**Background**

We sell low-priced toys to large retail chains, which reopen our prices every year. We want a battery bath toy for children from three years: a puppy in swimming goggles that walks on the floor and paddles in the bath on its own legs. Parents return bath toys that leak, capsize or stop after a few baths. Plan for 100,000 a year. Cost settles the choice between solutions that work equally well.

**Goals**

- It walks on tiles, wood and short carpet at 40 mm/s or more, and swims at 20 mm/s or more.
- One push by a child starts it, and the next stops it. In the water it starts by itself.
- It floats upright in 150 mm of water and rights itself when laid on its side.
- The head turns by hand at least 50 degrees each way.
- One set of cells gives two hours of play.

**Constraints**

- Size with the head straight: at most 230 mm long, 220 mm wide and 260 mm high. Mass with cells: at most 600 g.
- Supply: 4.5 V from replaceable alkaline cells of a household size, behind a door that needs a tool and keeps its screws.
- Bath water to 40 °C, with soap. Water must not reach motor or electronics.
- Toy safety to EN 71 and IEC 62115. Whatever a child can grip bears a pull of 70 N, a push of 50 N and a twist of 0.45 N m, each for 10 seconds, and the toy bears drops of 850 mm. No small part may come loose.
- A held or forced leg must not damage the drive.

The maker is a general toy factory with plastic and rubber moulding, blow moulding, presswork, small metal parts, sewing, printing, electronics assembly and hand assembly, and buys motors, fasteners and seals from catalogue suppliers.

The designer's answer:

**What floor and bath each ask**

The floor asks for torque at the legs and a steady stance. The bath asks for half a litre of displacement, a low centre of gravity and a dry motor. The child adds the worst loads: 70 N on a paw, an ear or the tail, and a leg forced while the drive stands still.

A propeller for the bath and wheels for the floor would each be simple, but together they need two drives, and the propeller needs a guard against fingers and hair. I let the same four legs do both jobs. The paws are hollow and open at sole and heel, so they scoop on the back stroke and trail round toes first on the return.

**One crank for four legs**

A motor for each pair of legs would need a way to keep them in step. I use one crankshaft across the body, midway between shoulders and hips, 35 mm from each. Its two cranks stand half a turn apart. Each pin, at 9.5 mm throw, runs in the slots of two levers, one for the front leg and one for the rear. The legs of one side therefore swing against each other, and diagonal legs move together. The swing is asin(9.5/35), or 15.7 degrees each way. The slots also give a quick stroke, 149 degrees of the turn, and I turn the crank so that this one drives the paw back.

A 130-size motor runs at about 8,000 rpm under a light load. A one-start worm on a wheel of 24 teeth, then 12 teeth on 48, gives 96 to 1 and 83 rpm. Spur gears alone would waste less, but would need more stages, and a child could turn the motor through the legs. The worm's lead angle is 5.7 degrees, so it holds the legs when the motor is off as long as friction stays above about 0.1.

With 41% efficiency, 0.7 mN m at the motor becomes 0.7 × 96 × 0.41 = 27.6 mN m at the crank. I estimate walking peaks of 55 mN m. Those ask 55 / (96 × 0.41) = 1.4 mN m of the motor, half its stall torque of 2.7, so it slows but passes them. After cell sag and seal drag I count on a stall at about 90 mN m. A clutch has to slip between those figures. The output gear runs loose, and a 4.6 N spring presses it onto the face teeth of a disc on the shaft, for an estimated 75 mN m, or 58 if grease lowers friction to 0.1; the spring must be tuned to suit. The controller is also to cut a stalled motor after a second.

The clutch cannot protect a lever from every forced leg, so each leg carries a 7 mm peg in a slot of the torso, 17.5 mm under its axis, which stops it one degree past the stroke. With 70 N at the sole the peg takes 70 × 72 / 17.5 = 290 N.

Stiff ankles would drag the returning paws. Each paw swings freely through 12 degrees on a 2 mm pin at the front of its fin, and a second pin in a slot limits it. A pushing paw rocks onto its heel and lifts the other pair.

**A dry box in a wet body**

I could seal the whole torso, but it has four leg bearings of 10 mm, a neck, a button and a tail. Instead it floods, and only the battery bay and a cemented drive case of 25 mm width stay dry. In the case that leaves two 4 mm shaft ends, each with an O-ring squeezed by a sixth, a silicone membrane over the switch, and four leads potted in one cup. The red tag under the collar is the button: it pushes through the membrane. Two stainless studs low on the chest sense the water.

The case displaces about 95 cm³, and the shut, hollow head about a litre when submerged, so the toy should float near its chin. Legs, paws and ears are vented, because trapped air there would capsize it. A steel keel of 30 × 20 × 10 mm, 47 g, lies low in the case, in a walled pocket so that it stays put in a drop. A foam block behind the case lifts the rump.

Three AAA cells lie side by side under the belly. AA cells would last longer, but add about 35 g and some 12 mm of width in a torso only 60 mm wide. A foam gasket seals the cover, its two M2.5 screws are captive, and it drops 2.3 mm and slides out backward over the paws.

**Materials and how they are shaped**

At 100,000 a year nearly everything is moulded. Torso, tail, legs, paws and drive case are ABS: it is stiff, and unlike polypropylene it cements well. Each is split lengthwise, so the mould can form posts, ribs and seam openings without slides. Walls are 1.5 to 2 mm, apart from a 2.4 mm deck under the head. In the paws' openings and at the ends of the battery window, the edges where the core meets the cavity lean 3 degrees.

The head could be two moulded halves, but then a glued seam would cross the child's view and the float chamber. I blow it in PVC with a 1.2 mm wall and buff the parting line. Its neck is glued into an ABS cup that turns in the torso, with an O-ring for friction. Ears are soft TPE with barbed pegs. Nose and tongue have pegs locked behind the wall by push-on washers, since glue alone should not hold a small part.

Cranks, levers, worm and output gear are acetal, and the worm wheel and shaft bushes are PA6, so unlike plastics run together where they rub fastest. The crankshaft is headed from stainless wire. Motor, switch, plugs, O-rings, pins and screws are bought.

**Wires, assembly and service**

No wire crosses a moving joint. Battery, motor and stud leads have plugs of three different series, so none fits another's socket.

The drive is laid in the right half of its case, greased and closed. Seals, cranks, levers, tag and float follow, then the battery box. All this is run and leak tested, and goes into the right torso half with tail, neck cup and studs. The left half closes it, with five screws from the right. The torso runs again before the legs go on, because the cemented legs cover two of those screws. The head and its goggles come last. The parent's only service is changing cells; the drive is not repairable.

**Check against the brief**

- Size: met, at about 200 × 190 × 229 mm with the head straight, within 230 × 220 × 260.
- Mass: met. My first budget was 450 g; the pieces add up to about 510 g, of 600 allowed.
- Head turn: met, 60 degrees each way to the stops, for 50 asked.
- Supply, and door with captive screws: met, by 3 × 1.5 = 4.5 V and a cross recess.
- Start and stop, and starting in water: provided for, but the model's board has no controller yet; to be tested.
- Walking: to be tested. Two pushes of 39 mm a turn give 108 mm/s without slip; rocking takes a fifth and load on the motor an eighth, which leaves 76, and with some slip I expect 50 to 70 on fresh cells.
- Swimming: to be tested; I estimate 30 mm/s.
- Floating and righting: to be tested. I expect it to ride 9 to 18 degrees tail down. At 18 the rear soles lie 107 cos 18° + 74 sin 18° = 125 mm under the neck; if the draught works out over 150, the float must grow.
- Two hours of play: to be tested. It takes 0.25 A × 2 h = 0.5 Ah, but at 1.1 V a cell the toy only just walks. If AAA cells get there sooner, the bay must take AA.
- Sealing against soapy water at 40 °C: to be tested.
- Pulls, pushes, twist and drops: to be tested. The neck's lug sees only 0.45 / 0.0215 = 21 N. Under 70 N, however, the torso, front legs, battery box and tag ears come near or over what ABS bears for long; I rely on the load lasting 10 seconds, but they must be checked against its short-time yield and thickened where weak.
- Rest of EN 71 and IEC 62115: not shown; small parts, plasticisers and shorted cells are to be tested.
- Forced leg: missed, and the weakest point. Near a dead centre, a leg forced toward mid stroke reaches neither clutch nor stop. The pin then takes 70 × 72 / 33.7 = 150 N, which brings crank and lever close to yield, and the shaft end to 150 × 7.2 / 2.65 = 410 MPa, past the 215 of soft 304. They must be made stronger before release, until 150 N leaves a clear margin. Their sizes have still to be worked out together: the levers run 0.2 mm apart and 0.5 mm from the crank, so thicker ones need a longer pin, which bends more. A thicker shaft may need larger seals, which drag more and lower the stall that the clutch has to stay under. The model doesn't have these stronger parts yet.
- Cost: not costed; moulds, parts and handwork must be priced before release.

The drive's small torque margin is the price of one cheap motor and three small cells. Higher walking peaks would call for a stronger motor.

design.py (build123d, millimetres) builds the pieces and their assembly, and ends with product, the parts list, where each made piece names the folder of its shop programs. Its other words: bodies: what moves as one, the first standing still; joins: how the copies of a body hold; joints: a tree, each at 0 in the pose drawn; holds_by: the pair that keeps a setting, or hand, or load; lifted: off the floor for this move; stops: copies that meet at the end of a range; loops: pins that close a linkage; couples: gears, screws, belts and cables; springs: their two ends; cables: drawn only; order: each copy with the way it comes from, and how far; show: about six seconds of the product at work; along: threaded on before the wire is fixed; yearly: how many are made in a year; spec: the ratings, loads, sizes and flows of such a product; drives: what moves each axis. Part 1 of 3:

FILE: design.py
import math
from functools import cache

from build123d import *

# The puppy faces -y and +x is its left side. Halves are drawn on the +x side and mirrored.
DRAFT = math.tan(math.radians(0.8))
BORE_DRAFT = math.tan(math.radians(0.6))
SKIN_DRAFT = math.tan(math.radians(1.5))  # of the sculpted shells, at their seams
WINDOW_LEAN = 3  # of a window's edges along the pull, where the core shuts on the cavity
WINDOW_DRAFT = math.tan(math.radians(WINDOW_LEAN))
GLUE_GAP = 0.05
ENDS = ("front", "rear")
UP, DOWN = (Align.CENTER, Align.CENTER, Align.MIN), (Align.CENTER, Align.CENTER, Align.MAX)

# ---- Axes
AXIS_Z = 73  # crankshaft, shoulders and hips
LEG_SPAN = 35  # crankshaft to shoulder, and to hip
TRACK = 42.5  # middle to paw
LEG_RAKE = {"front": 1, "rear": 6}  # at mid stroke
NECK_Y, NECK_Z, NECK_LEAN = -39, 107, 10
NECK_TURN, NECK_SWING = -9, 60
CRANK_THROW = 9.5
CRANK_ANGLE = 150
LEG_SWING = math.degrees(math.asin(CRANK_THROW / LEG_SPAN))  # each way
HEEL_DOWN = {("left", "rear"): 5.5}
PAW_ROCK = 12  # toe up, about the front of the fin: 3 mm of lift at the heel, and a fifth of the stroke

# ---- Tapping screws: 2.2 in the shells, 2.9 in the leg hubs
PILOT_D, PILOT_L, CLEAR_D, BOSS_D, RECESS_D, TUBE_D, SPIGOT_L, SEAT_X = 1.8, 9, 2.4, 4.6, 5, 7.8, 1.2, 3
LARGE_PILOT_D, LARGE_CLEAR_D = 2.3, 3.2

# ---- Torso. A lobe is (out, y, z, half width, half length, half height, fullness in plan, fullness from the side, lean, blend).
TORSO_WALL, DECK_T, DECK_COVE = 1.8, 2.4, 1.2
TORSO_LOBES = (
    (0, 12, 66, 29, 59, 32, 3.2, 3.2, 0, 2.5),  # barrel
    (0, -33, 68, 28, 30, 41, 2.6, 2.2, 11, 2.5),  # chest
    (0, -38.5, 101, 27, 27, 30, 2.2, 4, 8, 2),  # neck
    (0, 40, 74, 24, 30, 24, 2.4, 2.3, 0, 2.5),  # rump
)
TORSO_HEART = (-20, 70)
TORSO_SCREWS = ((-61, 96), (-14, 95), (49, 89), (-38, 39), (56, 50))  # throat, nape, rump, chest, flank
VENT_D, VENTS_Y = 3.2, (4, 36)  # they flood and drain the torso
SLEEVE_D, SLEEVE_BORE, SLEEVE_IN, SLEEVE_OUT = 13.8, 10.3, 25.5, 29.55  # leg bearings
THRUST_D, THRUST_W = 25, 1.5  # a leg that is pushed sideways leans on this ring
# A forced leg ends with its peg in a rimmed slot of the torso, one degree past the stroke: 70 N at the paw puts 290 N on it, 17 MPa
STOP_PEG, STOP_PEG_D, STOP_PEG_BORE, STOP_PEG_X, STOP_PLAY, STOP_RIM = (0, -17.5), 7, 3.8, (26, 37), 0.3, 2
CASE_PEGS, CASE_PEG_D, CASE_PEG_L, GRIP_RIB_T = ((-4, 53), (20, 53)), 4, 4, 1.8
STUDS = ((-57, 45.5), (-52, 39))  # water contacts on the chest seam
STUD_HEAD_D, STUD_HEAD_T, STUD_D, STUD_WAIST_D, STUD_WAIST_L, STUD_L, STUD_SINK = 5, 1, 3.6, 3.1, 1.3, 5, 0.75
STUD_BARREL_D, STUD_BARREL_L = 1.8, 2.5  # the lead is crimped in this hollow end
TAIL_WALL, TAIL_GAP = 1.8, 0.15
TAIL_LOBES = (
    (0, 72, 87, 7.5, 18, 10, 2, 2, 25, 1.5),  # root
    (0, 84, 96, 6.5, 9.5, 14, 2, 2, -8, 1.5),  # brush
    (0, 81, 108, 4, 4.5, 8, 2, 2, 12, 1.2),  # tip
    (0, 91, 98, 4, 3.6, 5, 2, 2, -15, 0.5),  # tuft on the trailing edge
)
TAIL_HEART = (82, 94)
TAIL_POST, TAIL_POST_D, TAIL_POST_BORE, TAIL_PEG = (62, 82), 6.5, 3.6, (85, 97)
TAIL_WEB_Y, TAIL_WEB_Z = (69, 71), (70, 105)  # a bulkhead where the tail bears on the torso
GUSSET_X, GUSSET_L, GUSSET_T = 7.9, 7, 1.7  # they brace the tail's post against a pull
COLLAR_Z, COLLAR_SLOPE = 98, 19  # where it crosses the neck's axis
ROPE_R, ROPE_TURNS, ROPE_LAY, ROPE_GRIP = 2.3, 60, 32, 0.3
TAG_D, TAG_Z, TAG_FACE_Y, TAG_STOP_Y, TAG_WALL, TAG_TRAVEL = 19, 75, -69.5, -60.5, 1.5, 1.4
TAG_EAR, TAG_EAR_W, TAG_EAR_T, TAG_STEM_D, TAG_SHANK_D, TAG_PRELOAD = 12.5, 6, 2, 2.8, 4.2, 0.2
TAG_PRINT = ((0, -2.3, 3.4, 2.6), (-4.7, 1.3, 1.2, 1.6), (-1.8, 3.9, 1.3, 1.7), (1.8, 3.9, 1.3, 1.7), (4.7, 1.3, 1.2, 1.6))  # pad and toes

# ---- Neck flange, along the neck from its top
STUB_D, STUB_L = 30, 6
CUP_D, CUP_FLOOR, CUP_WALL, NECK_RING_CORD, NECK_SQUEEZE = 34, -6.6, 1.6, 2, 0.3
FLANGE_R, FLANGE_TOP, FLANGE_T, LUG_R, LUG_HALF = 20, -2.8, 2, 23, 30

# ---- Head, from the top of the neck
HEAD_WALL = 1.2
HEAD_LOBES = (
    (0, 6.5, 70, 53, 55, 53, 2.3, 2.5, -3, 5),  # skull
    (0, -1.5, 31.5, 65, 58, 35.5, 2, 2.3, 5, 5),  # cheeks
    (0, -40, 40, 25, 20, 18, 2, 2, 0, 3),  # muzzle
)
HEAD_HEART = (0, 0, 45)
HEAD_SEAT = 0.3  # its flat underside, above the neck
# A stroke is (height, width, points on the left side of the face).
HEAD_STROKES = (
    (-1.3, 1.5, ((0, -62, 32), (5, -61, 28), (11, -60, 25.5), (18, -58, 26), (24, -56, 30), (27.5, -54, 35), (28.5, -53, 38))),  # smile
    (1.7, 5, ((6, -62, 35), (11, -61, 31.5), (16, -59, 32), (20, -57, 35))),  # upper lip
    (-0.6, 1.4, ((27, -54, 38.5), (31, -51, 38))),  # corner of the mouth
    (-1.2, 1.4, ((0, -63, 41), (0, -62, 32))),  # cleft
    (1.2, 2.2, ((0, -54, 60), (6, -53, 59.5), (11, -51, 57.5))),  # wrinkle over the nose
    (-0.5, 1.5, ((0, -55, 56.5), (5, -54, 56), (9, -53, 54.5))),  # fold under it
    (2.4, 9, ((0, -20, 119), (0, -32, 112))),  # tuft
    (-0.8, 1.6, ((0, -17, 120.5), (7, -19, 119), (14, -23, 116))),  # its four partings
    (-1.0, 1.6, ((0, -23, 118), (6, -25, 116.5), (12, -29, 113.5))),
    (-1.0, 1.6, ((0, -29, 115), (5, -30.5, 113.5), (10, -34, 110))),
    (-0.9, 1.6, ((0, -34.5, 111), (4, -35.5, 110), (8, -38, 107))),
)
WHISKER_DIMPLES = ((31.5, 44.5), (23.5, 44.5), (25.5, 49.5))
DIMPLE_R, DIMPLE_DEPTH = 1.3, 0.45
NOSE_OUTLINE = ((0, -5), (2.7, -3.4), (6, 0.6), (6.9, 3), (4.5, 4.6), (0, 5))
NOSE_STEPS = ((-4, 1.12), (-2, 1.07), (0, 1), (1.3, 0.9), (2.3, 0.7), (2.9, 0.42), (3.2, 0.1))
NOSE_AT, NOSE_LEAN = (0, -62, 47), 12
TONGUE_OUTLINE = ((0, -8.5), (4.7, -7.7), (7.2, -4.5), (7.6, 0), (7.4, 4), (4, 7.3), (0, 9.5))
TONGUE_STEPS = ((-4, 1.06), (-2, 1.04), (0, 1.02), (1.6, 0.98), (2.7, 0.88), (3.2, 0.72))
TONGUE_AT, TONGUE_LEAN = (0, -58.5, 22), -17
PEG_D, PEG_L = 3.9, 7  # of nose and tongue
LOCK_D, LOCK_T, LOCK_BITE, LOCK_DEPTHS = 9, 1, 0.08, (3.6, 0.6)  # a push-on washer locks each peg behind the wall
# An ear row is (outer x, outer z, inner x, inner z, front y, back y), from the root to the tip.
EAR_ROWS = (
    (24, 106, 36, 84, 3, 28), (46, 115, 53, 95.5, 0, 31), (62, 118, 60, 98, -3, 35), (70, 108, 62, 95, -6, 43),
    (74, 90, 65, 87, -10, 49), (77, 69, 69, 67, -13, 46), (81, 53, 73, 48, -18, 44), (88, 42, 82, 36, -21, 45),
    (92, 34, 87, 30, -17, 42), (93, 29, 90, 27, -8, 36), (93, 26.5, 92, 26, 3, 26),
)
EAR_TOE, EAR_WALL = 10, 1.5  # hollow, and shut by a lining
EAR_PEGS, EAR_PEG_RISE, EAR_PEG_D, EAR_HOLE_D, BARB_D, BARB_L = ((44, 9, 102), (44, 22, 101)), 30, 6.8, 6.5, 9.6, 4.5  # pushed into the warm head, and cemented
EAR_DRAIN, EAR_DRAIN_D = (85, 16, 33), 3

# ---- Goggles, from the middle between their lenses
GOGGLES_AT, GOGGLES_LEAN, GOGGLES_WALL = (0, -46.3, 79), -16, 1.6
GOGGLES_COVE = GOGGLES_WALL / 2  # inside, between lens and skirt
LENS_X, LENS_A, LENS_B, LENS_ROLL, LENS_WRAP, LENS_RIM, LENS_CROWN_R = 30.5, 32, 25.5, 135, 17, 3.5, 220
SKIRT_RUN, SKIRT_FLARE = (0.8, 32, 0), 3
SKIRT_LINE = ((0, -4.1), (12, -0.9), (28, 4.9), (42, 12.8), (51, 20.5), (56.5, 29), (59, 42))  # its back edge, from above
BRIDGE_Z, BRIDGE_W, BRIDGE_H, BRIDGE_T, BRIDGE_RIB = 14, 16, 10, 3, (1.6, 0.8)
STRAP_W, STRAP_T, STRAP_Z, STRAP_SLOT_Y, STRAP_SLOT_W, STRAP_BAR = 12, 0.8, 64, -20, 3, 3
STRAP_BACK_Y, STRAP_BACK, STRAP_R, STRAP_SPREAD, STRAP_SIDE = 61.8, 4.5, 51, 10, 37.5  # round the back of the head
STRAP_LOOP_R, STRAP_LOOP, STRAP_END = 1.6, 196, 11

# ---- Legs and paws, from the leg's axis; a lobe's x is taken from the seam
LEG_WALL, LEG_SPLAY, LEG_FLAT = 1.5, 12, 29.8
LEG_SEAM_Z = {"front": -25, "rear": -33}  # where the seam crosses the middle of the paw
LEG_LOBES = {  # thigh, shin, cuff
    "front": ((0, 1, 0, 12.5, 20.5, 22, 2.3, 2.3, 0, 2.5), (0, 0.5, -17, 12.5, 17.5, 24, 2.3, 2.2, 0, 2.5), (0, -4, -41, 15, 17, 18, 2, 2.1, 0, 2.5)),
    "rear": ((0, -1.5, -1, 20.5, 22.5, 22, 2.4, 2.4, 0, 2.5), (0, -5, -16, 16, 21.5, 22, 2.6, 2.4, 0, 2.5), (0, -5, -40, 16, 17.5, 14, 2.1, 2.1, 0, 2.5)),
}
LEG_INNER_DEPTHS = (9, 12, 13)
LEG_PEGS, DOWEL_D, DOWEL_L, POST_D = ((0, 13), (10, -17)), 2.4, 3, 3.8
LEG_VENT, LEG_VENT_D = (-6.5, 14.8), 4  # of the front legs: caught air would capsize the puppy
HAUNCH_VENT_Y, HAUNCH_VENT_W = (-9, -2), 1.4  # the slot in the seam of each rear leg
PAW_VENT, PAW_VENT_D, PAW_VENT_HALF = {"front": (-15.3, -35.8), "rear": (-15.5, -40)}, 3.8, 4.5  # ahead of the web
PAW_WALL = 1.8
PAW_LOBES = {  # pad, middle toe, side toe, instep; the creases between the toes are shallow
    "front": ((0, -7, -58.5, 25.5, 23, 20, 2.7, 2.5, 0, 2), (0, -26.5, -55, 11, 17, 14, 2.2, 2.2, 0, 0.7), (13, -17.5, -54.5, 13, 18, 14, 2.2, 2.3, 0, 0.7), (0, -3.5, -41, 14.5, 17.5, 17.5, 2, 2, 0, 2.5)),
    "rear": ((0, -4, -61, 28, 24, 14, 2.5, 2.4, 0, 2), (0, -20, -58, 10, 15, 13, 2.2, 2.2, 0, 0.7), (13, -13, -60, 12.5, 14.5, 13, 2.2, 2.3, 0, 0.7), (0, -4.5, -45.5, 16, 20, 15, 2.1, 2, 0, 2.5)),
}
SCOOP_HALF, SCOOP_R, SCOOP = 16, 6, {"front": (-22, -49), "rear": (-18, -53)}  # front and top of the open sole and heel
HEEL_CUT = ((8.9, -40), (6.7, -76))  # the rear toe runs into the front paw's open heel, and clears it by 2 mm at any crank angle and rock
# A sole is an arc: its centre behind the leg's axis, its radius, and where its drafted face bears. The puppy stands on a base of 83 mm
SOLE = {"front": (-8, 71.5, SCOOP_HALF), "rear": (5, 73, 0)}
TOE_SCREW = {"front": (-38.5, -54.5), "rear": (-27.5, -58)}
ANKLE_LINE = {"front": ((-24, -26), (-6, -39.5), (18, -45)), "rear": ((-28, -34), (-8, -41), (18, -43.5))}
ANKLE_GAP = 0.6
ANKLE_PIN, ANKLE_PIN_D, ANKLE_PIN_L, ANKLE_POST_D, KNUCKLE_R = {"front": (-13.5, -24), "rear": (-18.5, -33)}, 2, 10, 5.2, {"front": 3.4, "rear": 3}
FIN_T, FIN_PLAY = 2.8, 0.35
WEB_OUTLINE, WEB_T, WEB_DOWEL = ((-9.5, -22), (-9.5, -27), (-12, -31), (-12, -48.5), (5.5, -48.5), (5.5, -22)), 5.2, (-6, -34)
WEB_RIBS_Y, WEB_RIB_T, WEB_RIB_Z, CHEEK_T, CHEEK_Z = (-10, -3, 4), 1.6, (-48.2, -36), 1.4, (-40, -23)
FIN_NOSE = {  # the part of the fin that shows in the notch
    "front": ((-13.5, -24), (-16.6, -23.6), (-18.4, -28), (-21, -36), (-8, -41), (-8, -22.5)),
    "rear": ((-18.5, -33), (-21.3, -34), (-23, -40.5), (-8, -44), (-8, -29)),
}
NOTCH_TOP = {"front": -19, "rear": -31}
STOP_PIN, STOP_PIN_L = (0, -32), 16  # in the slot of the web

# ---- Battery box under the belly
BAY_Y, BAY_HALF_W, BAY_HALF_L, BAY_WALL, BAY_RIM_Z, BAY_ROOF_Z, BAY_FLANGE = 8, 17.2, 26, 1.6, 32.6, 42.8, 22
BAY_COVE, BAY_CORNER_R = BAY_WALL / 2, 1  # where the walls meet roof and flange, and each other; the contacts stand clear of both, on ledges
RAIL_X, RAIL_H, RAIL_R, RAIL_L = 21, 2, 0.4, CASE_PEGS[1][0] - CASE_PEGS[0][0] - GRIP_RIB_T  # on the flange, between the torso's ribs
CELL_D, CELL_L, CELL_PITCH, CELL_Z = 10.3, 44.3, 11.6, 37.2  # IEC LR03 (AAA)
# The cover is flat: with its screws undone it is free after a drop of 2.3 mm, and leaves backward over the paws, wherever the crank has stopped
COVER_HALF_W, COVER_HALF_L, COVER_Z, COVER_H, COVER_WALL, COVER_SCREW_Y, COVER_LUG_D, COVER_BOSS_D, COVER_EDGE_R = 21, 30, 29, 4.2, 1.6, 35, 8, 7, 3
COVER_R, COVER_PLAY = 4, 0.4  # its corners, and the least gap to the torso's window
# Captive M2.5 screws: the thread is wound through the lug's tapped lip once, and then lies in the well behind it (IEC 62115)
CAPTIVE_D, CAPTIVE_PITCH, CAPTIVE_L, CAPTIVE_THREAD_L, CAPTIVE_WAIST_D, LUG_LIP_T, LUG_WELL_D, INSERT_D, INSERT_L = 2.5, 0.45, 8, 3.8, 1.8, 1.4, 3.4, 3.5, 4
GASKET_T, GASKET_W, GASKET_R = 3, 3, (2.4, 1)  # closed-cell foam, squeezed by a third
CONTACT_T, CONTACT_H, CONTACT_HALF, TAB_X, TAB_W, TAB_TOP, TAB_EYE_Z, TAB_EYE_D = 0.5, 9, 5, 15, 2.6, 48.2, 46.6, 0.9
GUIDE_HALF, GUIDE_H = 1.6, 2.3  # they hold the contacts and clear the shoulder of the largest cell
BEAD_D, BEAD_H, WIRE_D = 4.6, 5.2, 1  # the tabs stand free for the iron; a bead of sealant then covers joint and slot
CELL_SPRING_D, CELL_SPRING_WIRE, CELL_SPRING_FREE = 4.2, 0.5, 9.5  # the end coil bears within the least minus contact of IEC LR03, 4.3 across
CELL_SPRING_L = 2 * (BAY_HALF_L - CONTACT_T) - CELL_L

# ---- Drive, across the body from its middle
CASE_OUTLINE = ((-15, 44.4), (34, 44.4), (42, 54), (42, 80), (30, 91.2), (6, 91.2), (-3, 88.2), (-48.5, 88.2), (-48.5, 52))
CASE_HALF, CASE_WALL, CASE_R, CASE_LIP, CASE_COVE = 12.5, 2, 5, 1.2, 1
CASE_IN, CASE_FRONT = CASE_HALF - CASE_WALL, CASE_OUTLINE[-1][0]
MODULE, BACKLASH, WORM_PLAY, WORM_D, WORM_L, WHEEL_TEETH, PINION_TEETH, GEAR_TEETH, PINION_SHIFT = 0.5, 0.1, 0.12, 5, 9, 24, 12, 48, 0.3
IDLER_Y, IDLER_RISE, IDLER_PIN_D, IDLER_PIN_L = 12, 9, 2, 20
IDLER_Z = AXIS_Z + IDLER_RISE
WHEEL_W, PINION_W, GEAR_X, GEAR_W = 3.5, 4.5, 2.7, 3
MOTOR_Y, MOTOR_Z, WORM_Z = IDLER_Y + (MODULE * WHEEL_TEETH + WORM_D) / 2, 75, 77
MOTOR_D, MOTOR_FLATS, MOTOR_L, MOTOR_CAP, MOTOR_BOSS_D, MOTOR_BOSS_H, MOTOR_SHAFT_D, MOTOR_SHAFT_L, MOTOR_TAB_X, MOTOR_TAB_L = 20.1, 15.1, 25, 5, 6.1, 1.6, 2, 9, 6.6, 3  # 130 can
SHAFT_D, SHAFT_HALF, SHAFT_PLAY, SHAFT_WAY_D, BEARING_X, PRESS = 4, 17.9, 0.15, 4.6, 8.5, 0.08
SHAFT_END_D, SHAFT_FLAT, SHAFT_KNURL_D, SHAFT_BARREL_D, SHAFT_COLLAR_D, SHAFT_COLLAR_T = 3, 0.5, 4.4, 5.2, 7, 1.2
CLUTCH_D, CLUTCH_T, CLUTCH_HUB_D, CLUTCH_HUB_L, CLUTCH_PLAY, DOGS, DOG_H, DOG_W, DOG_FLANK = 14, 2, 7, 5, 0.22, 6, 0.7, 2, 30
# 4.6 N of spring: the clutch slips at 0.075 N m, between the 0.055 of walking and the 0.09 at which the motor stalls
CLUTCH_SPRING_D, CLUTCH_SPRING_WIRE, CLUTCH_SPRING_L, CLUTCH_SPRING_FREE, SPRING_SEAT_D, SPRING_SEAT_T, SPRING_SPIGOT_D = 9, 0.7, 7.8, 12.8, 11, 1.4, 7.3
SEAL_CORD, GLAND_D, GLAND_X, GLAND_L, GLAND_LEAD, SEAL_BOSS_D, SEAL_BOSS_X, BUSH_FLANGE_T = 1.5, 6.5, 9.6, 2, 0.6, 10.5, 12.8, 1  # O-ring 4 x 1.5, greased and squeezed by a sixth
# Each crank pin stands out past the rear lever, which stays on it when the leg leans in its sleeve
CRANK_X, CRANK_HUB_D, CRANK_HUB_L, CRANK_R, CRANK_T, CRANK_PIN_D, CRANK_PIN_L = 14.2, 7, 0.8, 12, 3, 4.5, 6  # the cranks locate the shaft, with 0.4 of float each way
LEVER_X, LEVER_T, LEVER_W, LEVER_TIP_W, LEVER_TAPER, LEVER_PLAY = {"front": 18.5, "rear": 20.5}, 1.8, 20, 8.3, 13, 0.3
HUB_D, HUB_FLANGE_D, HUB_FLATS, HUB_KEY_X, HUB_END_X, HUB_POST_D, HUB_POST_BORE, HUB_POST_X = 10, 13.6, 7.4, 30, 35, 7, 4.2, 24
POT_Z, POT_D, POT_BORE, POT_L, WIRE_PITCH, WIRE_BEND = 60.5, 9.4, 7, 3, 1.3, 3.3  # the four leads are laid in a notch of the seam, and potted
MEMBRANE_D, MEMBRANE_T, MEMBRANE_WEB, MEMBRANE_SQUEEZE, MEMBRANE_FREE_D, BUTTON_BOSS_D, BUTTON_BOSS_L, RING_T = 14, 2, 0.5, 0.4, 10.6, 17, 3.6, 1.2
BOARD_Y, BOARD_W, BOARD_Z, BOARD_H, BOARD_T, BOARD_R = -39.7, 20.6, 70.5, 31, 1.2, 1
SWITCH_W, SWITCH_H, SWITCH_BODY_H, SWITCH_BUTTON_D, SWITCH_TRAVEL, SWITCH_PLAY = 6, 5, 3.5, 3.5, 0.25, 0.3
SOCKETS = {"battery": (-4.5, -11), "motor": (4, -11.5), "water": (0, 12)}  # on the back of the board
# Each lead has a series of its own, so that no plug fits another's socket: JST XH, PH and ZH, two ways each
SOCKET_PITCH, SOCKET_HOLE_D = {"battery": 2.5, "motor": 2, "water": 1.5}, {"battery": 1, "motor": 0.75, "water": 0.73}
SOCKET_SIZE, PLUG_TOP = {"battery": (7.4, 5.75, 7), "motor": (5.9, 4.5, 6), "water": (4.5, 3.5, 4.5)}, {"battery": 9.8, "motor": 8, "water": 5.6}

# ---- Trim afloat: the keel keeps the head up, and the float holds the rump up
KEEL_AT, KEEL_L, KEEL_H, KEEL_W, KEEL_PLAY = (-7, 55), 30, 10, 20, 0.15  # sawn from 30 x 10 flat bar
KEEL_WALL, KEEL_GRIP = 1.8, 2.4  # a pocket in each half of the case: 17 MPa in a drop of 850 mm
FLOAT_OUTLINE, FLOAT_HALF, FLOAT_R = ((42, 54.6), (62, 54.6), (62, 74.5), (53.5, 74.5), (53.5, 84), (42, 84)), 17.5, 3


# ================================================================ Shapes that several pieces share
def polar(radius, angle):
    return radius * math.cos(math.radians(angle)), radius * math.sin(math.radians(angle))


@cache
def clay(lobes, half=False):
    """Blends lobes into one form, as a level that is positive inside. A half form has draft, and runs on past its seam."""
    sized = [(*lobe[:8], *polar(1, lobe[8]), min(lobe[4:6]), lobe[9]) for lobe in lobes]

    def level(x, y, z):
        total = 1e-200
        for out, cy, cz, a, b, c, plan, side, cos, sin, least, blend in sized:
            lean = 1 + SKIN_DRAFT * x / least * half
            u = max((x if half else abs(x)) - out, 0) / a
            v = abs(((y - cy) * cos + (z - cz) * sin) * lean) / b
            w = abs(((z - cz) * cos - (y - cy) * sin) * lean) / c
            total += math.exp((1 - ((u ** plan + v ** plan) ** (side / plan) + w ** side) ** (1 / side)) * least / blend)
        return math.log(total)

    return level


def touch(level, start, way, inset=0):
    """Where a line from inside a form leaves it, taken inset under the skin; and the skin's normal there."""
    (px, py, pz), (wx, wy, wz) = start, (w / math.hypot(*way) for w in way)
    at = lambda r: (px + r * wx, py + r * wy, pz + r * wz)
    near, far = 0, 128
    for _ in range(8):
        mid = (near + far) / 2
        near, far = (mid, far) if level(*at(mid)) > 0 else (near, mid)
    a, b = level(*at(near)), level(*at(far))
    x, y, z = at(near + (far - near) * a / (a - b))
    here = level(x, y, z)
    normal = Vector(here - level(x + 1e-3, y, z), here - level(x, y + 1e-3, z), here - level(x, y, z + 1e-3)).normalized()
    return Vector(x, y, z) - normal * inset, normal


def prism(corners, way):
    return Solid.extrude(Face(Wire.make_polygon(corners)), way)


def block(x, y, z):
    """A box between two values on each axis."""
    return Solid.make_box(*(abs(b - a) for a, b in (x, y, z)), Plane((min(x), min(y), min(z))))


def rod(at, d, root, tip, draft=DRAFT):
    """A round post or hole along x through at (y, z): d across at its tip, and wider toward its root."""
    plane = Plane((root, *at), (0, 0.6, 0.8), (tip - root, 0, 0))
    return Solid.make_cone(d / 2 + draft * abs(tip - root), d / 2, abs(tip - root), plane) if draft else Solid.make_cylinder(d / 2, abs(tip - root), plane)


def rib(y, z, root, tip):
    """A rib along x, between two values of y and z at its root, and thinner toward its tip."""
    ring = lambda x, less: Wire.make_polygon([(x, min(y) + less, min(z) + less), (x, max(y) - less, min(z) + less), (x, max(y) - less, max(z) - less), (x, min(y) + less, max(z) - less)])
    return Solid.make_loft([ring(root, 0), ring(tip, DRAFT * abs(tip - root))], ruled=True)


def seam_side(side=1, seam=0, splay=0):
    """All that lies on one side of a seam at x = seam, which leans in by splay as it rises."""
    lean = 200 * math.tan(math.radians(splay))
    return prism([(seam + lean, -200, -200), (seam - lean, -200, 200), (side * 200, -200, 200), (side * 200, -200, -200)], (0, 400, 0))


def below(plane, draft=0):
    """All that lies under a plane; with draft, the plane falls toward +x."""
    return plane * prism([(-200, -200, 200 * draft), (200, -200, -200 * draft), (200, -200, -200), (-200, -200, -200)], (0, 400, 0))


@cache
def dome(lobes, heart, inset=0, side=1, seam=0, splay=0, steps=40):
    """One half of a sculpted form, from its seam outward, inset under the skin."""
    level, start = clay(lobes, True), (0, *heart)
    deep, long, high = ((touch(level, start, way)[0] - Vector(start)).length for way in ((1, 0, 0), (0, -1, 0), (0, 0, 1)))
    marks = [2.3 * (k / steps - 0.5) for k in range(steps + 1)]
    net = [[touch(level, start, (deep * (1 - a * a - b * b), 2 * a * long, 2 * b * high), inset)[0] for b in marks] for a in marks]
    lean = math.tan(math.radians(splay))
    skin = Face.make_surface_from_array_of_points([[(seam + side * p.X - lean * p.Z, p.Y, p.Z) for p in row] for row in net], tol=0.03, min_deg=3, max_deg=3)
    return min(seam_side(side, seam, splay).split(skin, keep=Keep.ALL), key=lambda solid: solid.volume)


def closed(points):
    return Wire([Edge.make_spline(points, periodic=True, parameters=list(range(len(points) + 1)))])


def within(form, shapes):
    """Posts and ribs, cut off where they run into the middle of a wall."""
    return [solid for shape in shapes for solid in shape.intersect(form).solids()]


def mirrored(part):
    with BuildPart() as other:
        add(part.mirror(Plane.YZ))
    return other.part


def screw_boss(at):
    """The boss that a screw cuts into; its nose crosses the seam and centres the other half."""
    return rod(at, BOSS_D, 40, -SPIGOT_L, BORE_DRAFT).cut(rod(at, PILOT_D - 0.08, -2, PILOT_L, BORE_DRAFT))


def screw_way(at):
    """Recess, clearance hole and seat for the boss's nose."""
    return [rod(at, RECESS_D, 45, SEAT_X), rod(at, CLEAR_D, -1, SEAT_X + 1, 0), rod(at, BOSS_D + 0.2, -1, SPIGOT_L, 0)]


def dowel_post(at, root, seam):
    """A post up to the seam, and the dowel on it that enters the other half."""
    on = math.copysign(1, seam - root)
    return rod(at, POST_D, root, seam), rod(at, DOWEL_D - 2 * BORE_DRAFT * DOWEL_L, seam - on, seam + on * DOWEL_L, BORE_DRAFT)


def dowel_socket(at, root, seam):
    on, depth = math.copysign(1, seam - root), abs(seam - root) + 1
    return rod(at, DOWEL_D + 2, root, seam).cut(rod(at, DOWEL_D + GLUE_GAP - 2 * BORE_DRAFT * depth, seam + on, seam - on * depth, BORE_DRAFT))


# ================================================================ Head
NECK_TILT = Plane.XY.rotated((NECK_LEAN, 0, 0))


def on_face(at, lean):
    ahead, up = polar(1, lean)
    return Plane(at, (1, 0, 0), (0, -ahead, up))


NOSE_PLANE, TONGUE_PLANE = on_face(NOSE_AT, NOSE_LEAN), on_face(TONGUE_AT, TONGUE_LEAN)
LOCK_PLANES = [plane.offset(-depth) for plane, depth in zip((NOSE_PLANE, TONGUE_PLANE), LOCK_DEPTHS)]
EAR_WAY = Vector(polar(1, EAR_PEG_RISE)[0], 0, polar(1, EAR_PEG_RISE)[1])
EAR_PEG_PLANES = [Plane(at, (0, 1, 0), EAR_WAY) for at in EAR_PEGS]
HEAD_HOLES = [*((plane, PEG_D + 2 * GLUE_GAP) for plane in (NOSE_PLANE, TONGUE_PLANE)), *((plane, EAR_HOLE_D) for plane in EAR_PEG_PLANES)]


def relief(point, inset=0):
    """How far the strokes of the face raise the skin at a point. Under the skin a groove shows wider."""
    p, rise = (abs(point.X), point.Y - HEAD_HEART[1], point.Z - HEAD_HEART[2]), 0
    size = math.hypot(*p)
    for height, width, line in HEAD_STROKES:
        marks = [(x, y - HEAD_HEART[1], z - HEAD_HEART[2]) for x, y, z in line]
        marks = [[c * size / math.hypot(*m) for c in m] for m in marks]
        if math.dist(p, marks[0]) < 40:
            away = []
            for a, b in zip(marks, marks[1:]):
                t = min(max(sum((q - u) * (v - u) for q, u, v in zip(p, a, b)) / math.dist(a, b) ** 2, 0), 1)
                away.append(math.dist(p, [u + t * (v - u) for u, v in zip(a, b)]))
            rise += height * math.exp(-(min(away) / (width + 0.25 * inset * (height < 0))) ** 2)
    return rise


@cache
def head_form(inset=0, rings=96, spokes=128):
    """The head, lofted through rings from the nose to the back."""
    level, sections = clay(HEAD_LOBES), []
    for k in range(rings + 1):
        ahead, wide = polar(1, 2 + 176 * (0.55 * k / rings + 0.45 * (k / rings) ** 6))
        ring = []
        for j in range(spokes):
            down, across = polar(wide, 360 * j / spokes)
            point, normal = touch(level, HEAD_HEART, (across, -ahead, -down), inset)
            ring.append(point + normal * relief(point, inset))
        if k in (0, rings):
            facing, middle = touch(level, HEAD_HEART, (0, -ahead, 0))[1], sum(ring, Vector()) / spokes
            ring = [p - facing * facing.dot(p - middle) for p in ring]
        sections.append(closed(ring))
    return Solid.make_loft(sections)


def head_blank(stub=STUB_L):
    """The outside of the head as it is blown, with its neck."""
    with BuildPart() as blank:
        add(head_form().cut(below(NECK_TILT.offset(HEAD_SEAT))))
        add(NECK_TILT.offset(-stub) * Solid.make_cylinder(STUB_D / 2, stub + 5))
        spots = [touch(clay(HEAD_LOBES), (side * x, 0, z), (0, -1, 0)) for x, z in WHISKER_DIMPLES for side in (1, -1)]
        with Locations(*(point + normal * (relief(point) + DIMPLE_R - DIMPLE_DEPTH) for point, normal in spots)):
            Sphere(DIMPLE_R, rotation=(0, 0, -90), mode=Mode.SUBTRACT)
    return blank.part


def make_head():
    floor, bore = HEAD_SEAT + HEAD_WALL, STUB_D / 2 - HEAD_WALL
    with BuildPart() as room:
        add(head_form(HEAD_WALL).cut(below(NECK_TILT.offset(floor))))
        with BuildSketch(NECK_TILT * Rot(90, 0, 0)):
            Polygon((0, -STUB_L - 1), (bore, -STUB_L - 1), (bore, floor - 0.8), (bore + 1.3, floor + 0.5), (0, floor + 0.5), align=None)
        revolve(axis=Axis(NECK_TILT.origin, NECK_TILT.z_dir))
    sockets = [plane.offset(-7) * Solid.make_cylinder(bore / 2, 14) for plane, bore in HEAD_HOLES]
    with BuildPart() as head:
        add(head_blank())
        add(room.part, mode=Mode.SUBTRACT)
        add([*sockets, *(socket.mirror(Plane.YZ) for socket in sockets[2:])], mode=Mode.SUBTRACT)
    return head.part


def cushion(outline, steps):
    """A rounded pad on a symmetric outline, lofted through (height, scale) steps."""
    ring = [*outline[2:], *((-x, y) for x, y in outline[-2:0:-1]), *outline[:2]]
    return Solid.make_loft([closed([(x * size, y * size, z) for x, y in ring]) for z, size in steps])


def make_nose():
    with BuildPart() as nose:
        add(cushion(NOSE_OUTLINE, NOSE_STEPS))
        add(NOSE_PLANE.location.inverse() * head_form(), mode=Mode.SUBTRACT)
        with Locations((0, 0, 2)):
            Cylinder(PEG_D / 2, PEG_L + 2, align=(Align.CENTER, Align.CENTER, Align.MAX))
        chamfer(nose.faces().sort_by(Axis.Z)[0].edges(), 0.4)
    return nose.part


def make_tongue():
    with BuildPart() as tongue:
        add(cushion(TONGUE_OUTLINE, TONGUE_STEPS))
        with Locations((0, 0, TONGUE_STEPS[-1][0] + 1.4)):
            Cylinder(2, 30, rotation=(90, 0, 0), mode=Mode.SUBTRACT)
        add(TONGUE_PLANE.location.inverse() * head_form(), mode=Mode.SUBTRACT)
        with Locations((0, 0, 2)):
            Cylinder(PEG_D / 2, PEG_L + 2, align=(Align.CENTER, Align.CENTER, Align.MAX))
        chamfer(tongue.faces().sort_by(Axis.Z)[0].edges(), 0.4)
    return tongue.part


def toed(x, y, z):
    """The ear stands further out at its back edge than at its front."""
    return x + (y - 20) * math.tan(math.radians(EAR_TOE)), y, z


def ear_row(along):
    """A row on the smooth curves through EAR_ROWS; along counts them from 0."""
    ends = [[2 * a - b for a, b in zip(*pair)] for pair in (EAR_ROWS[:2], EAR_ROWS[:-3:-1])]
    k = min(max(int(along), 0), len(EAR_ROWS) - 2)
    t, near = along - k, [ends[0], *EAR_ROWS, ends[1]][k:k + 4]
    return [b + t * (c - a + t * (2 * a - 5 * b + 4 * c - d + t * (3 * (b - c) + d - a))) / 2 for a, b, c, d in zip(*near)]


@cache
def ear_form(inset=0):
    sections = []
    for k in range(3 * len(EAR_ROWS) - (6 if inset else 2)):
        ox, oz, ix, iz, front, back = row = ear_row(k / 3)
        step = [b - a for a, b in zip(row, ear_row(k / 3 + 0.01))]
        thick, run, ring = math.hypot(ox - ix, oz - iz), math.hypot(step[0] + step[2], step[1] + step[3]) / 2, []
        front, back = front + inset * math.hypot(1, step[4] / run), back - inset * math.hypot(1, step[5] / run)
        for j in range(24):
            u, v = polar(1, 187.5 + 15 * j)
            u, v = math.copysign(abs(u) ** 0.8, u) * (0.5 - inset / thick), math.copysign(abs(v) ** 0.6, v)
            ring.append(toed((ox + ix) / 2 + (ox - ix) * u, (front + back) / 2 + (back - front) / 2 * v, (oz + iz) / 2 + (oz - iz) * u))
        sections.append(closed(ring))
    return Solid.make_loft(sections)


@cache
def under_ear():
    """All that lies on the head's side of the ear's seam."""
    spine = [Vector(toed((ox + ix) / 2, -80, (oz + iz) / 2)) for ox, oz, ix, iz, *_ in (ear_row(k / 2) for k in range(2 * len(EAR_ROWS) - 1))]
    seam = Edge.make_spline([spine[0] + Vector(-20, 0, -12), *spine, spine[-1] + Vector(3, 0, -12)])
    corners = [seam @ 1, Vector(toed(96, -80, -40)), Vector(toed(-40, -80, -40)), Vector(toed(-40, -80, 80)), seam @ 0]
    face = Face(Wire([seam, *(Edge.make_line(a, b) for a, b in zip(corners, corners[1:]))]))
    return Solid.extrude(face, Vector(toed(0, 120, 0)) - Vector(toed(0, -80, 0)))


@cache
def ear_hollow():
    return ear_form().cut(ear_form(EAR_WALL)).cut(head_form())


@cache
def make_left_ear():
    with BuildPart() as ear:
        add(ear_hollow())
        add(under_ear(), mode=Mode.SUBTRACT)
        for plane in EAR_PEG_PLANES:
            add(within(ear_form(EAR_WALL / 2), [plane.offset(3) * Solid.make_cone(EAR_PEG_D / 2, EAR_PEG_D / 2 + 40 * DRAFT, 40)]))
            catch = plane.to_local_coords(touch(clay(HEAD_LOBES), tuple(plane.offset(-9).origin), tuple(EAR_WAY), HEAD_WALL)[0]).Z - 0.3
            add(plane.offset(catch) * Solid.make_cylinder(EAR_PEG_D / 2, 3 - catch))
            add(plane.offset(catch - BARB_L) * Solid.make_cone(EAR_HOLE_D / 2 - 0.5, BARB_D / 2, BARB_L))
    return ear.part


@cache
def make_left_ear_lining():
    with BuildPart() as lining:
        add(ear_hollow())
        add(under_ear(), mode=Mode.INTERSECT)
        add(Plane(toed(*EAR_DRAIN), (0, 1, 0), EAR_WAY).offset(-4) * Solid.make_cylinder(EAR_DRAIN_D / 2, 8), mode=Mode.SUBTRACT)
    return lining.part


def make_right_ear():
    return mirrored(make_left_ear())


def make_right_ear_lining():
    return mirrored(make_left_ear_lining())


def make_neck_flange():
    """A cup that shuts the head's neck and turns in the torso."""
    with BuildPart() as flange:
        with BuildSketch(Plane.XZ):
            bore, low, foot = STUB_D / 2 + GLUE_GAP, FLANGE_TOP - FLANGE_T, CUP_FLOOR - CUP_WALL
            Polygon((0, foot), (CUP_D / 2 - 0.5, foot), (CUP_D / 2 - 0.3, low), (FLANGE_R, low), (FLANGE_R, FLANGE_TOP), (CUP_D / 2, FLANGE_TOP),
                    (CUP_D / 2 - 0.04, HEAD_SEAT), (bore + 0.4, HEAD_SEAT), (bore + 0.05, HEAD_SEAT - 0.4), (bore - 0.03, CUP_FLOOR), (0, CUP_FLOOR), align=None)
        revolve(axis=Axis.Z)
        with BuildSketch(Plane.XY.offset(FLANGE_TOP)):
            Circle(LUG_R)
            Circle(FLANGE_R - 1, mode=Mode.SUBTRACT)
            Polygon((0, 0), polar(2 * LUG_R, 90 - LUG_HALF), polar(2 * LUG_R, 90 + LUG_HALF), align=None, mode=Mode.INTERSECT)
        extrude(amount=-FLANGE_T)
    return flange.part


# ================================================================ Goggles
GOGGLES_PLACE = Pos(GOGGLES_AT) * Rot(GOGGLES_LEAN, 0, 0)
LENS_PLANE = Plane((LENS_X, 0, 0), (*polar(1, LENS_WRAP), 0), (*polar(1, LENS_WRAP - 90), 0))


def lens_ring(forward, less, run=(0, 0, 0)):
    return Pos(run) * LENS_PLANE.offset(forward).location * Rot(0, 0, LENS_ROLL) * Wire([Edge.make_ellipse(LENS_A - less, LENS_B - less)])


def lens_crown(inset):
    return Pos(LENS_PLANE.offset(1.4 - LENS_CROWN_R).origin) * Solid.make_sphere(LENS_CROWN_R - inset, Plane.XY.rotated((0, 0, 90)))


def eye_cup(inset=0):
    """One cup of the goggles, inset under its skin, with a domed lens."""
    skirt = Solid.make_loft([lens_ring(0, inset + SKIRT_FLARE / 4, Vector(SKIRT_RUN) / -4), lens_ring(0, inset - SKIRT_FLARE * 1.25, Vector(SKIRT_RUN) * 1.25)], ruled=True)
    return skirt.intersect(lens_crown(inset)).solids()[0]


def behind_goggles():
    edge = Edge.make_spline([(x, y, -60) for x, y in (*((-x, y) for x, y in SKIRT_LINE[:0:-1]), *SKIRT_LINE)])
    x, y = SKIRT_LINE[-1]
    corners = [(x, y, -60), (120, y, -60), (120, 120, -60), (-120, 120, -60), (-120, y, -60), (-x, y, -60)]
    behind = Solid.extrude(Face(Wire([edge, *(Edge.make_line(a, b) for a, b in zip(corners, corners[1:]))])), (0, 0, 120))
    return behind.fuse(GOGGLES_PLACE.inverse() * block((-110, 110), (STRAP_SLOT_Y + STRAP_SLOT_W / 2 + STRAP_BAR, 40), (30, 100)))


def strap_slot(side):
    return GOGGLES_PLACE.inverse() * block((side * 50, side * 130), (STRAP_SLOT_Y - STRAP_SLOT_W / 2, STRAP_SLOT_Y + STRAP_SLOT_W / 2), (STRAP_Z - STRAP_W / 2 - 0.5, STRAP_Z + STRAP_W / 2 + 0.5))


def make_goggles():
    with BuildPart() as cup:
        add(eye_cup())
        bead = Solid.make_loft([lens_ring(-2.2, 0.6), lens_ring(0.3, 0.7), lens_ring(1, 1.4)], ruled=True)
        add(bead.cut(Solid.make_loft([lens_ring(-3, LENS_RIM + 2), lens_ring(2, LENS_RIM - 1)], ruled=True)))
    with BuildPart() as room:
        add(eye_cup(GOGGLES_WALL))
        fillet(room.faces().filter_by(GeomType.SPHERE).edges(), GOGGLES_COVE)
    with BuildPart() as goggles:
        add([cup.part, cup.part.mirror(Plane.YZ)])
        with BuildSketch(Plane.XZ.offset(-SKIRT_LINE[0][1] - 3)):
            with Locations((0, BRIDGE_Z)):
                Rectangle(BRIDGE_W, BRIDGE_H)
        extrude(amount=BRIDGE_T + 3, taper=2)
        with BuildSketch(Plane.XZ.offset(BRIDGE_T - SKIRT_LINE[0][1])):  # the rims run on across the bridge
            with Locations(*((0, BRIDGE_Z + side * (BRIDGE_H - BRIDGE_RIB[0] - 1) / 2) for side in (1, -1))):
                Rectangle(BRIDGE_W - 1, BRIDGE_RIB[0])
        extrude(amount=BRIDGE_RIB[1], taper=15)
        add([room.part, room.part.mirror(Plane.YZ)], mode=Mode.SUBTRACT)
        add(behind_goggles(), mode=Mode.SUBTRACT)
        add([strap_slot(1), strap_slot(-1)], mode=Mode.SUBTRACT)
    return goggles.part


# From the middle of the back: a straight run, then a bend (inside radius, angle); each end loops through its slot, is pulled taut and sewn down.
STRAP_RUNS = ((STRAP_BACK, STRAP_R, 90 - STRAP_SPREAD), (STRAP_SIDE, STRAP_LOOP_R, STRAP_LOOP), (STRAP_END, 0, 0))


def make_strap():
    place, heading, inner, outer = Vector(0, STRAP_BACK_Y), 0, [], []
    out = lambda angle: Vector(polar(1, angle + 90))
    for run, radius, angle in STRAP_RUNS:
        end = place + Vector(polar(run, heading))
        centre = end - out(heading) * radius
        for side, off in ((inner, 0), (outer, STRAP_T)):
            side.append(Edge.make_line(place + out(heading) * off, end + out(heading) * off))
            if angle:
                side.append(Edge.make_three_point_arc(*(centre + out(heading - angle * k / 2) * (radius + off) for k in range(3))))
        heading -= angle
        place = centre + out(heading) * radius
    with BuildPart() as strap:
        with BuildSketch():
            add(Face(Wire([*inner, *outer, Edge.make_line(inner[0] @ 0, outer[0] @ 0), Edge.make_line(inner[-1] @ 1, outer[-1] @ 1)])))
            mirror(about=Plane.YZ)
        extrude(amount=STRAP_W / 2, both=True)
    return strap.part


# ================================================================ Torso
NECK_PLANE = Plane((0, NECK_Y, NECK_Z), NECK_TILT.x_dir, NECK_TILT.z_dir)
LEG_AXES = {"front": (-LEG_SPAN, AXIS_Z), "rear": (LEG_SPAN, AXIS_Z)}


def stud_plane(at):
    point, normal = touch(clay(TORSO_LOBES, True), (0, *TORSO_HEART), (0, at[0] - TORSO_HEART[0], at[1] - TORSO_HEART[1]), STUD_SINK)
    return Plane(point, (-1, 0, 0), (0, normal.Y, normal.Z))


STUD_PLANES = [stud_plane(at) for at in STUDS]


@cache
def torso_form(inset=0):
    return dome(TORSO_LOBES, TORSO_HEART, inset, steps=56).intersect(below(NECK_PLANE.offset(-inset * DECK_T / TORSO_WALL), DRAFT)).solids()[0]


def torso_room():
    """The inside of a half, rounded where the neck meets its deck."""
    with BuildPart() as room:
        add(torso_form(TORSO_WALL))
        fillet(room.faces().sort_by(Axis.Z)[-1].edges().sort_by(Axis.X)[-1], DECK_COVE)
    return room.part


def tail_form(inset=0):
    return dome(TAIL_LOBES, TAIL_HEART, inset, steps=32)

def torso_windows():
    """The openings that lie on the seam."""
    with BuildPart() as bay:
        with BuildSketch(Plane.XY.offset(COVER_Z - 9)) as opening:
            wide, long = COVER_HALF_W + COVER_PLAY, COVER_HALF_L + COVER_PLAY
            with Locations((0, BAY_Y)):
                middle, corner = long + (wide - COVER_R) * WINDOW_DRAFT, long - COVER_R * WINDOW_DRAFT
                Polygon((0, -middle), (wide, -corner), (wide, corner), (0, middle), (-wide, corner), (-wide, -corner), align=None)
                fillet(opening.vertices().filter_by(lambda vertex: abs(vertex.X) > 1), COVER_R)
                SlotCenterToCenter(2 * COVER_SCREW_Y, COVER_LUG_D + 2 * COVER_PLAY, rotation=90)
        extrude(amount=BAY_ROOF_Z - COVER_Z + 7.3)
    neck = NECK_PLANE.offset(FLANGE_TOP) * Solid.make_cylinder(CUP_D / 2 + NECK_RING_CORD - NECK_SQUEEZE, 10, Plane.XY.rotated((0, 0, 180)))
    tag = Solid.make_cylinder(TAG_D / 2 + 0.2, 14, Plane((0, TAG_STOP_Y + 3, TAG_Z), (-1, 0, 0), (0, -1, 0)))
    vents = [Solid.make_cylinder(VENT_D / 2, 14, Plane((0, y, 93), (-1, 0, 0), (0, 0, 1))) for y in VENTS_Y]
    studs = [plane.offset(-4) * Solid.make_cylinder(STUD_WAIST_D / 2 + 0.06, 8) for plane in STUD_PLANES]
    return [bay.part.solid(), neck, tag, *vents, *studs, tail_form(-TAIL_GAP)]


def stop_slot(end, width, root, tip):
    """The arc that a leg's stop peg sweeps: width across at its root, and narrower toward its tip."""
    path = [Vector(LEG_AXES[end]) + Vector(STOP_PEG).rotate(Axis.Z, LEG_RAKE[end] + k * LEG_SWING) for k in (-1, 0, 1)]
    ring = lambda x, less: Plane.YZ.offset(x) * Wire([Edge.make_three_point_arc(*path)]).offset_2d(width / 2 - less)
    return Solid.make_loft([ring(root, 0), ring(tip, DRAFT * abs(tip - root))], ruled=True)


def stop_way(end):
    return stop_slot(end, STOP_PEG_D + 2 * STOP_PLAY + 0.2, SLEEVE_IN - 4, SLEEVE_OUT + 1)


def tail_post():
    y, z = TAIL_POST
    gussets = [rib((y - long, y + long), (z - high, z + high), 27, GUSSET_X) for long, high in ((GUSSET_L, GUSSET_T / 2), (GUSSET_T / 2, GUSSET_L))]
    return rod(TAIL_POST, TAIL_POST_D - 0.1, 28, 2).fuse(*gussets).cut(rod(TAIL_POST, TAIL_POST_BORE - 0.8, 1, 30))


@cache
def torso_shell():
    """What the two halves have in common."""
    inside = [rod(at, SLEEVE_D, 32, SLEEVE_IN) for at in LEG_AXES.values()]
    for y, z in CASE_PEGS:  # sockets for the drive case, on ribs that grip the battery box by its flange
        inside.append(rod((y, z), CASE_PEG_D + 2.6, 32, CASE_HALF).cut(rod((y, z), CASE_PEG_D + 0.15, CASE_HALF - 1, CASE_HALF + CASE_PEG_L + 0.5, 0), rod((y, z), CASE_PEG_D - 0.5, CASE_HALF, 40)))
        inside.append(rib((y - GRIP_RIB_T / 2, y + GRIP_RIB_T / 2), (BAY_RIM_Z, z - CASE_PEG_D / 2 - 0.8), 32, BAY_HALF_W + BAY_WALL + BAY_COVE).cut(block((0, BAY_FLANGE + 0.1), (-99, 99), (BAY_ROOF_Z - 0.1, BAY_ROOF_Z + BAY_WALL + 0.1))))
    for side in (1, -1):  # the tag's ears rest in the notches of these ribs
        pad = rib((TAG_STOP_Y - 8, TAG_STOP_Y + TAG_EAR_T + 1), (TAG_Z + side * (TAG_D / 2 + 1), TAG_Z + side * (TAG_EAR + 0.2)), 18, 0)
        inside.append(pad.cut(block((-1, TAG_EAR_W / 2 + 0.2), (TAG_STOP_Y, 0), (0, 99))))
    shelf = FLANGE_TOP - FLANGE_T - 0.15  # the neck flange turns between this and the deck
    inside.append(NECK_PLANE * rib((-12, 12), (shelf - 1.8, shelf), 30, 10).cut(Solid.make_cylinder(CUP_D / 2, 20, Plane.XY.offset(-15))))
    inside.append(NECK_PLANE * block((FLANGE_R + 0.4, 30), (-1.6, 0), (shelf - 0.8, -DECK_T / 2 - 0.5)))
    with BuildPart() as shell:
        add(torso_form())
        add(torso_room(), mode=Mode.SUBTRACT)
        add(within(torso_form(TORSO_WALL / 2), inside))
        add([rod(at, SLEEVE_D - 0.6, SLEEVE_OUT - 1.8, SLEEVE_OUT) for at in LEG_AXES.values()])
        add([rod(at, THRUST_D, 24, SLEEVE_OUT).cut(rod(at, THRUST_D - 2 * THRUST_W, 31, 23)).cut(torso_form(TORSO_WALL / 2)) for at in LEG_AXES.values()])
        add([stop_slot(end, STOP_PEG_D + 2 * (STOP_PLAY + STOP_RIM), SLEEVE_IN - 3, SLEEVE_OUT).cut(torso_form(TORSO_WALL / 2)) for end in ENDS])
        add([*torso_windows(), *map(stop_way, ENDS), *(rod(at, SLEEVE_BORE, SLEEVE_IN - 1, SLEEVE_OUT + 1, 0) for at in LEG_AXES.values())], mode=Mode.SUBTRACT)
        add([plane * Solid.make_cylinder(STUD_HEAD_D / 2 + 0.2, 3) for plane in STUD_PLANES], mode=Mode.SUBTRACT)
        add(within(torso_form(TORSO_WALL / 2), [tail_post()]))
    return shell.part


def make_torso_left():
    with BuildPart() as half:
        add(torso_shell())
        add(within(torso_form(TORSO_WALL / 2), [screw_boss(at) for at in TORSO_SCREWS]))
        add([screw_boss(at).intersect(seam_side(-1)).solids()[0] for at in TORSO_SCREWS])
    return half.part


def make_torso_right():
    with BuildPart() as half:
        add(torso_shell())
        add(within(torso_form(TORSO_WALL / 2), [rod(at, TUBE_D, 40, -1) for at in TORSO_SCREWS]))
        for cuts in zip(*map(screw_way, TORSO_SCREWS)):
            add(cuts, mode=Mode.SUBTRACT)
    return mirrored(half.part)


def tail_eye():
    """The hole by which the torso's post holds the tail."""
    return rod(TAIL_POST, TAIL_POST_D + 0.3, 9, 1, 0)


def tail_half(dowel):
    with BuildPart() as half:
        add(tail_form())
        add(tail_form(TAIL_WALL), mode=Mode.SUBTRACT)
        add(within(tail_form(TAIL_WALL / 2), [rib(TAIL_WEB_Y, TAIL_WEB_Z, 12, 0), dowel_post(TAIL_PEG, 12, 0)[0] if dowel else dowel_socket(TAIL_PEG, 12, 0)]))
        if dowel:
            add(dowel_post(TAIL_PEG, 12, 0)[1])
        add(tail_eye(), mode=Mode.SUBTRACT)
    return half.part


def make_tail_left():
    return tail_half(True)


def make_tail_right():
    return mirrored(tail_half(False))


COLLAR_PLANE = Plane((0, NECK_Y, COLLAR_Z), (1, 0, 0), (0, *polar(1, 90 + COLLAR_SLOPE)))


def collar_point(angle):
    """The middle of the rope, in the collar's own plane."""
    way = COLLAR_PLANE.x_dir * polar(1, angle)[0] + COLLAR_PLANE.y_dir * polar(1, angle)[1]
    point, normal = touch(clay(TORSO_LOBES, True), tuple(COLLAR_PLANE.origin), (abs(way.X), way.Y, way.Z))
    return Vector(polar((point - COLLAR_PLANE.origin).length + (ROPE_R - ROPE_GRIP) / normal.dot(Vector(abs(way.X), way.Y, way.Z)), angle))


def make_collar():
    """A rope of slanting turns, with a knot over the tag."""
    with BuildPart() as turn:
        with BuildSketch(Plane.XZ):
            Ellipse(ROPE_R, ROPE_R * 1.25)
            split(bisect_by=Plane.YZ)
        revolve(axis=Axis.Z)
    with BuildPart() as collar:
        for k in range(ROPE_TURNS):
            angle = 360 * k / ROPE_TURNS - 90
            place = Pos(collar_point(angle)) * Rot(0, 0, angle) * Rot(90 - ROPE_LAY, 0, 0)
            add(place * turn.part)
        with Locations(collar_point(-90) - Vector(0, 0.9)):
            Sphere(ROPE_R + 0.9, rotation=(0, 0, 90))
    return collar.part


TAG_PLANE = Plane((0, TAG_FACE_Y, TAG_Z), (1, 0, 0), (0, -1, 0))
RING_FACE = CASE_FRONT - BUTTON_BOSS_L - RING_T


def make_tag():
    """The start and stop button. Its ears rest inside the chest, and its stem's shoulder stops on the membrane ring."""
    depth, shoulder, tip = TAG_STOP_Y - TAG_FACE_Y, RING_FACE - TAG_TRAVEL - TAG_FACE_Y, CASE_FRONT - MEMBRANE_T + TAG_PRELOAD - TAG_FACE_Y
    with BuildPart() as tag:
        with BuildSketch(Plane.XZ):
            r, foot = TAG_D / 2, -depth - TAG_EAR_T
            Polygon((0, -0.6), (r - 1.9, -0.6), (r - 1.5, 0), (r - 0.6, 0), (r - 0.15, -0.5), (r, -depth), (r, foot), (r - TAG_WALL, foot), (r - TAG_WALL - 0.15, -0.6 - TAG_WALL),
                    (TAG_SHANK_D / 2 + 0.2, -0.6 - TAG_WALL), (TAG_SHANK_D / 2, -shoulder), (TAG_STEM_D / 2, -shoulder), (TAG_STEM_D / 2 - 0.05, -tip), (0, -tip), align=None)
        revolve(axis=Axis.Z)
        with BuildSketch(Plane.XY.offset(-depth)):
            RectangleRounded(TAG_EAR_W, 2 * TAG_EAR, 1)
            Circle(r - 0.5, mode=Mode.SUBTRACT)
        extrude(amount=-TAG_EAR_T)
        for x, y, a, b in TAG_PRINT:
            add(Solid.make_loft([Pos(x, y, z) * Wire([Edge.make_ellipse(a - less, b - less)]) for z, less in ((-0.8, -0.1), (-0.05, 0.35))], ruled=True))
    return tag.part


STUD_PROFILE = ((0, STUD_HEAD_T), (STUD_HEAD_D / 2 - 0.4, STUD_HEAD_T), (STUD_HEAD_D / 2, STUD_HEAD_T - 0.4), (STUD_HEAD_D / 2, 0), (STUD_D / 2, 0), (STUD_D / 2, 0.3 - STUD_L), (STUD_D / 2 - 0.3, -STUD_L),
                (STUD_BARREL_D / 2, -STUD_L), (STUD_BARREL_D / 2, STUD_BARREL_L - STUD_L), (0, STUD_BARREL_L - STUD_L))


def make_water_contact():
    with BuildPart() as stud:
        with BuildSketch(Plane.XZ):
            Polygon(*STUD_PROFILE, align=None)
            with Locations((STUD_WAIST_D / 2, -STUD_WAIST_L)):
                Rectangle(2, STUD_WAIST_L, align=Align.MIN, mode=Mode.SUBTRACT)
        revolve(axis=Axis.Z)
    return stud.part


# ================================================================ Legs and paws
def leg_seam(end, z=0):
    return TRACK + (LEG_SEAM_Z[end] - z) * math.tan(math.radians(LEG_SPLAY))


def stop_in_paw(end, rock):
    """Where the stop pin stands in the web when the paw has rocked by that angle."""
    return Vector(ANKLE_PIN[end]) + (Vector(STOP_PIN) - Vector(ANKLE_PIN[end])).rotate(Axis.Z, rock)


def leg_pins(end):
    """Place and length of the ankle pin and of the stop pin."""
    return (ANKLE_PIN[end], ANKLE_PIN_L), (STOP_PIN, STOP_PIN_L)


def under_ankle(end, drop=0, draft=0):
    """All that lies under the ankle's curve."""
    a, b, c = (Vector(-10, y, z - drop + 10 * draft) for y, z in ANKLE_LINE[end])
    curve = Edge.make_three_point_arc(a, b, c)
    corners = [c, c + curve.tangent_at(1) * 40, Vector(-10, 60, -130), Vector(-10, -90, -130), Vector(-10, -90, a.Z), a]
    return Solid.extrude(Face(Wire([curve, *(Edge.make_line(p, q) for p, q in zip(corners, corners[1:]))])), (90, 0, -90 * draft))


@cache
def leg_form(end, side, inset=0):
    """The outer (side 1) or inner (side -1) half of a leg, running on under the ankle. The inner one lies flat on the torso."""
    lobes = LEG_LOBES[end] if side > 0 else tuple((*lobe[:3], depth, *lobe[4:]) for lobe, depth in zip(LEG_LOBES[end], LEG_INNER_DEPTHS))
    form = dome(lobes, (-2, -18), inset, side, leg_seam(end), LEG_SPLAY)
    return form if side > 0 else form.cut(block((0, LEG_FLAT + inset), (-40, 40), (-70, 40)))


def hub_key(end):
    """The socket for the lever's flats."""
    half = HUB_FLATS / 2 - 0.03 + DRAFT * (HUB_END_X - LEG_FLAT + 2)
    flats = rib((-9, 9), (-half, half), LEG_FLAT - 2, HUB_END_X)
    return rod((0, 0), HUB_D - 0.02, LEG_FLAT - 1, HUB_END_X).intersect(flats).solids()[0].rotate(Axis.X, -LEG_RAKE[end])


def notch(end):
    return block((TRACK - FIN_T / 2 - FIN_PLAY, TRACK + FIN_T / 2 + FIN_PLAY), (-40, -12), (-60, NOTCH_TOP[end]))


def haunch_vent():
    top = touch(clay(LEG_LOBES["rear"], True), (0, sum(HAUNCH_VENT_Y) / 2, 0), (0, 0, 1))[0].Z
    seam = leg_seam("rear", top)
    return rib(HAUNCH_VENT_Y, (top - 5, top + 3), seam - 2, seam + HAUNCH_VENT_W)
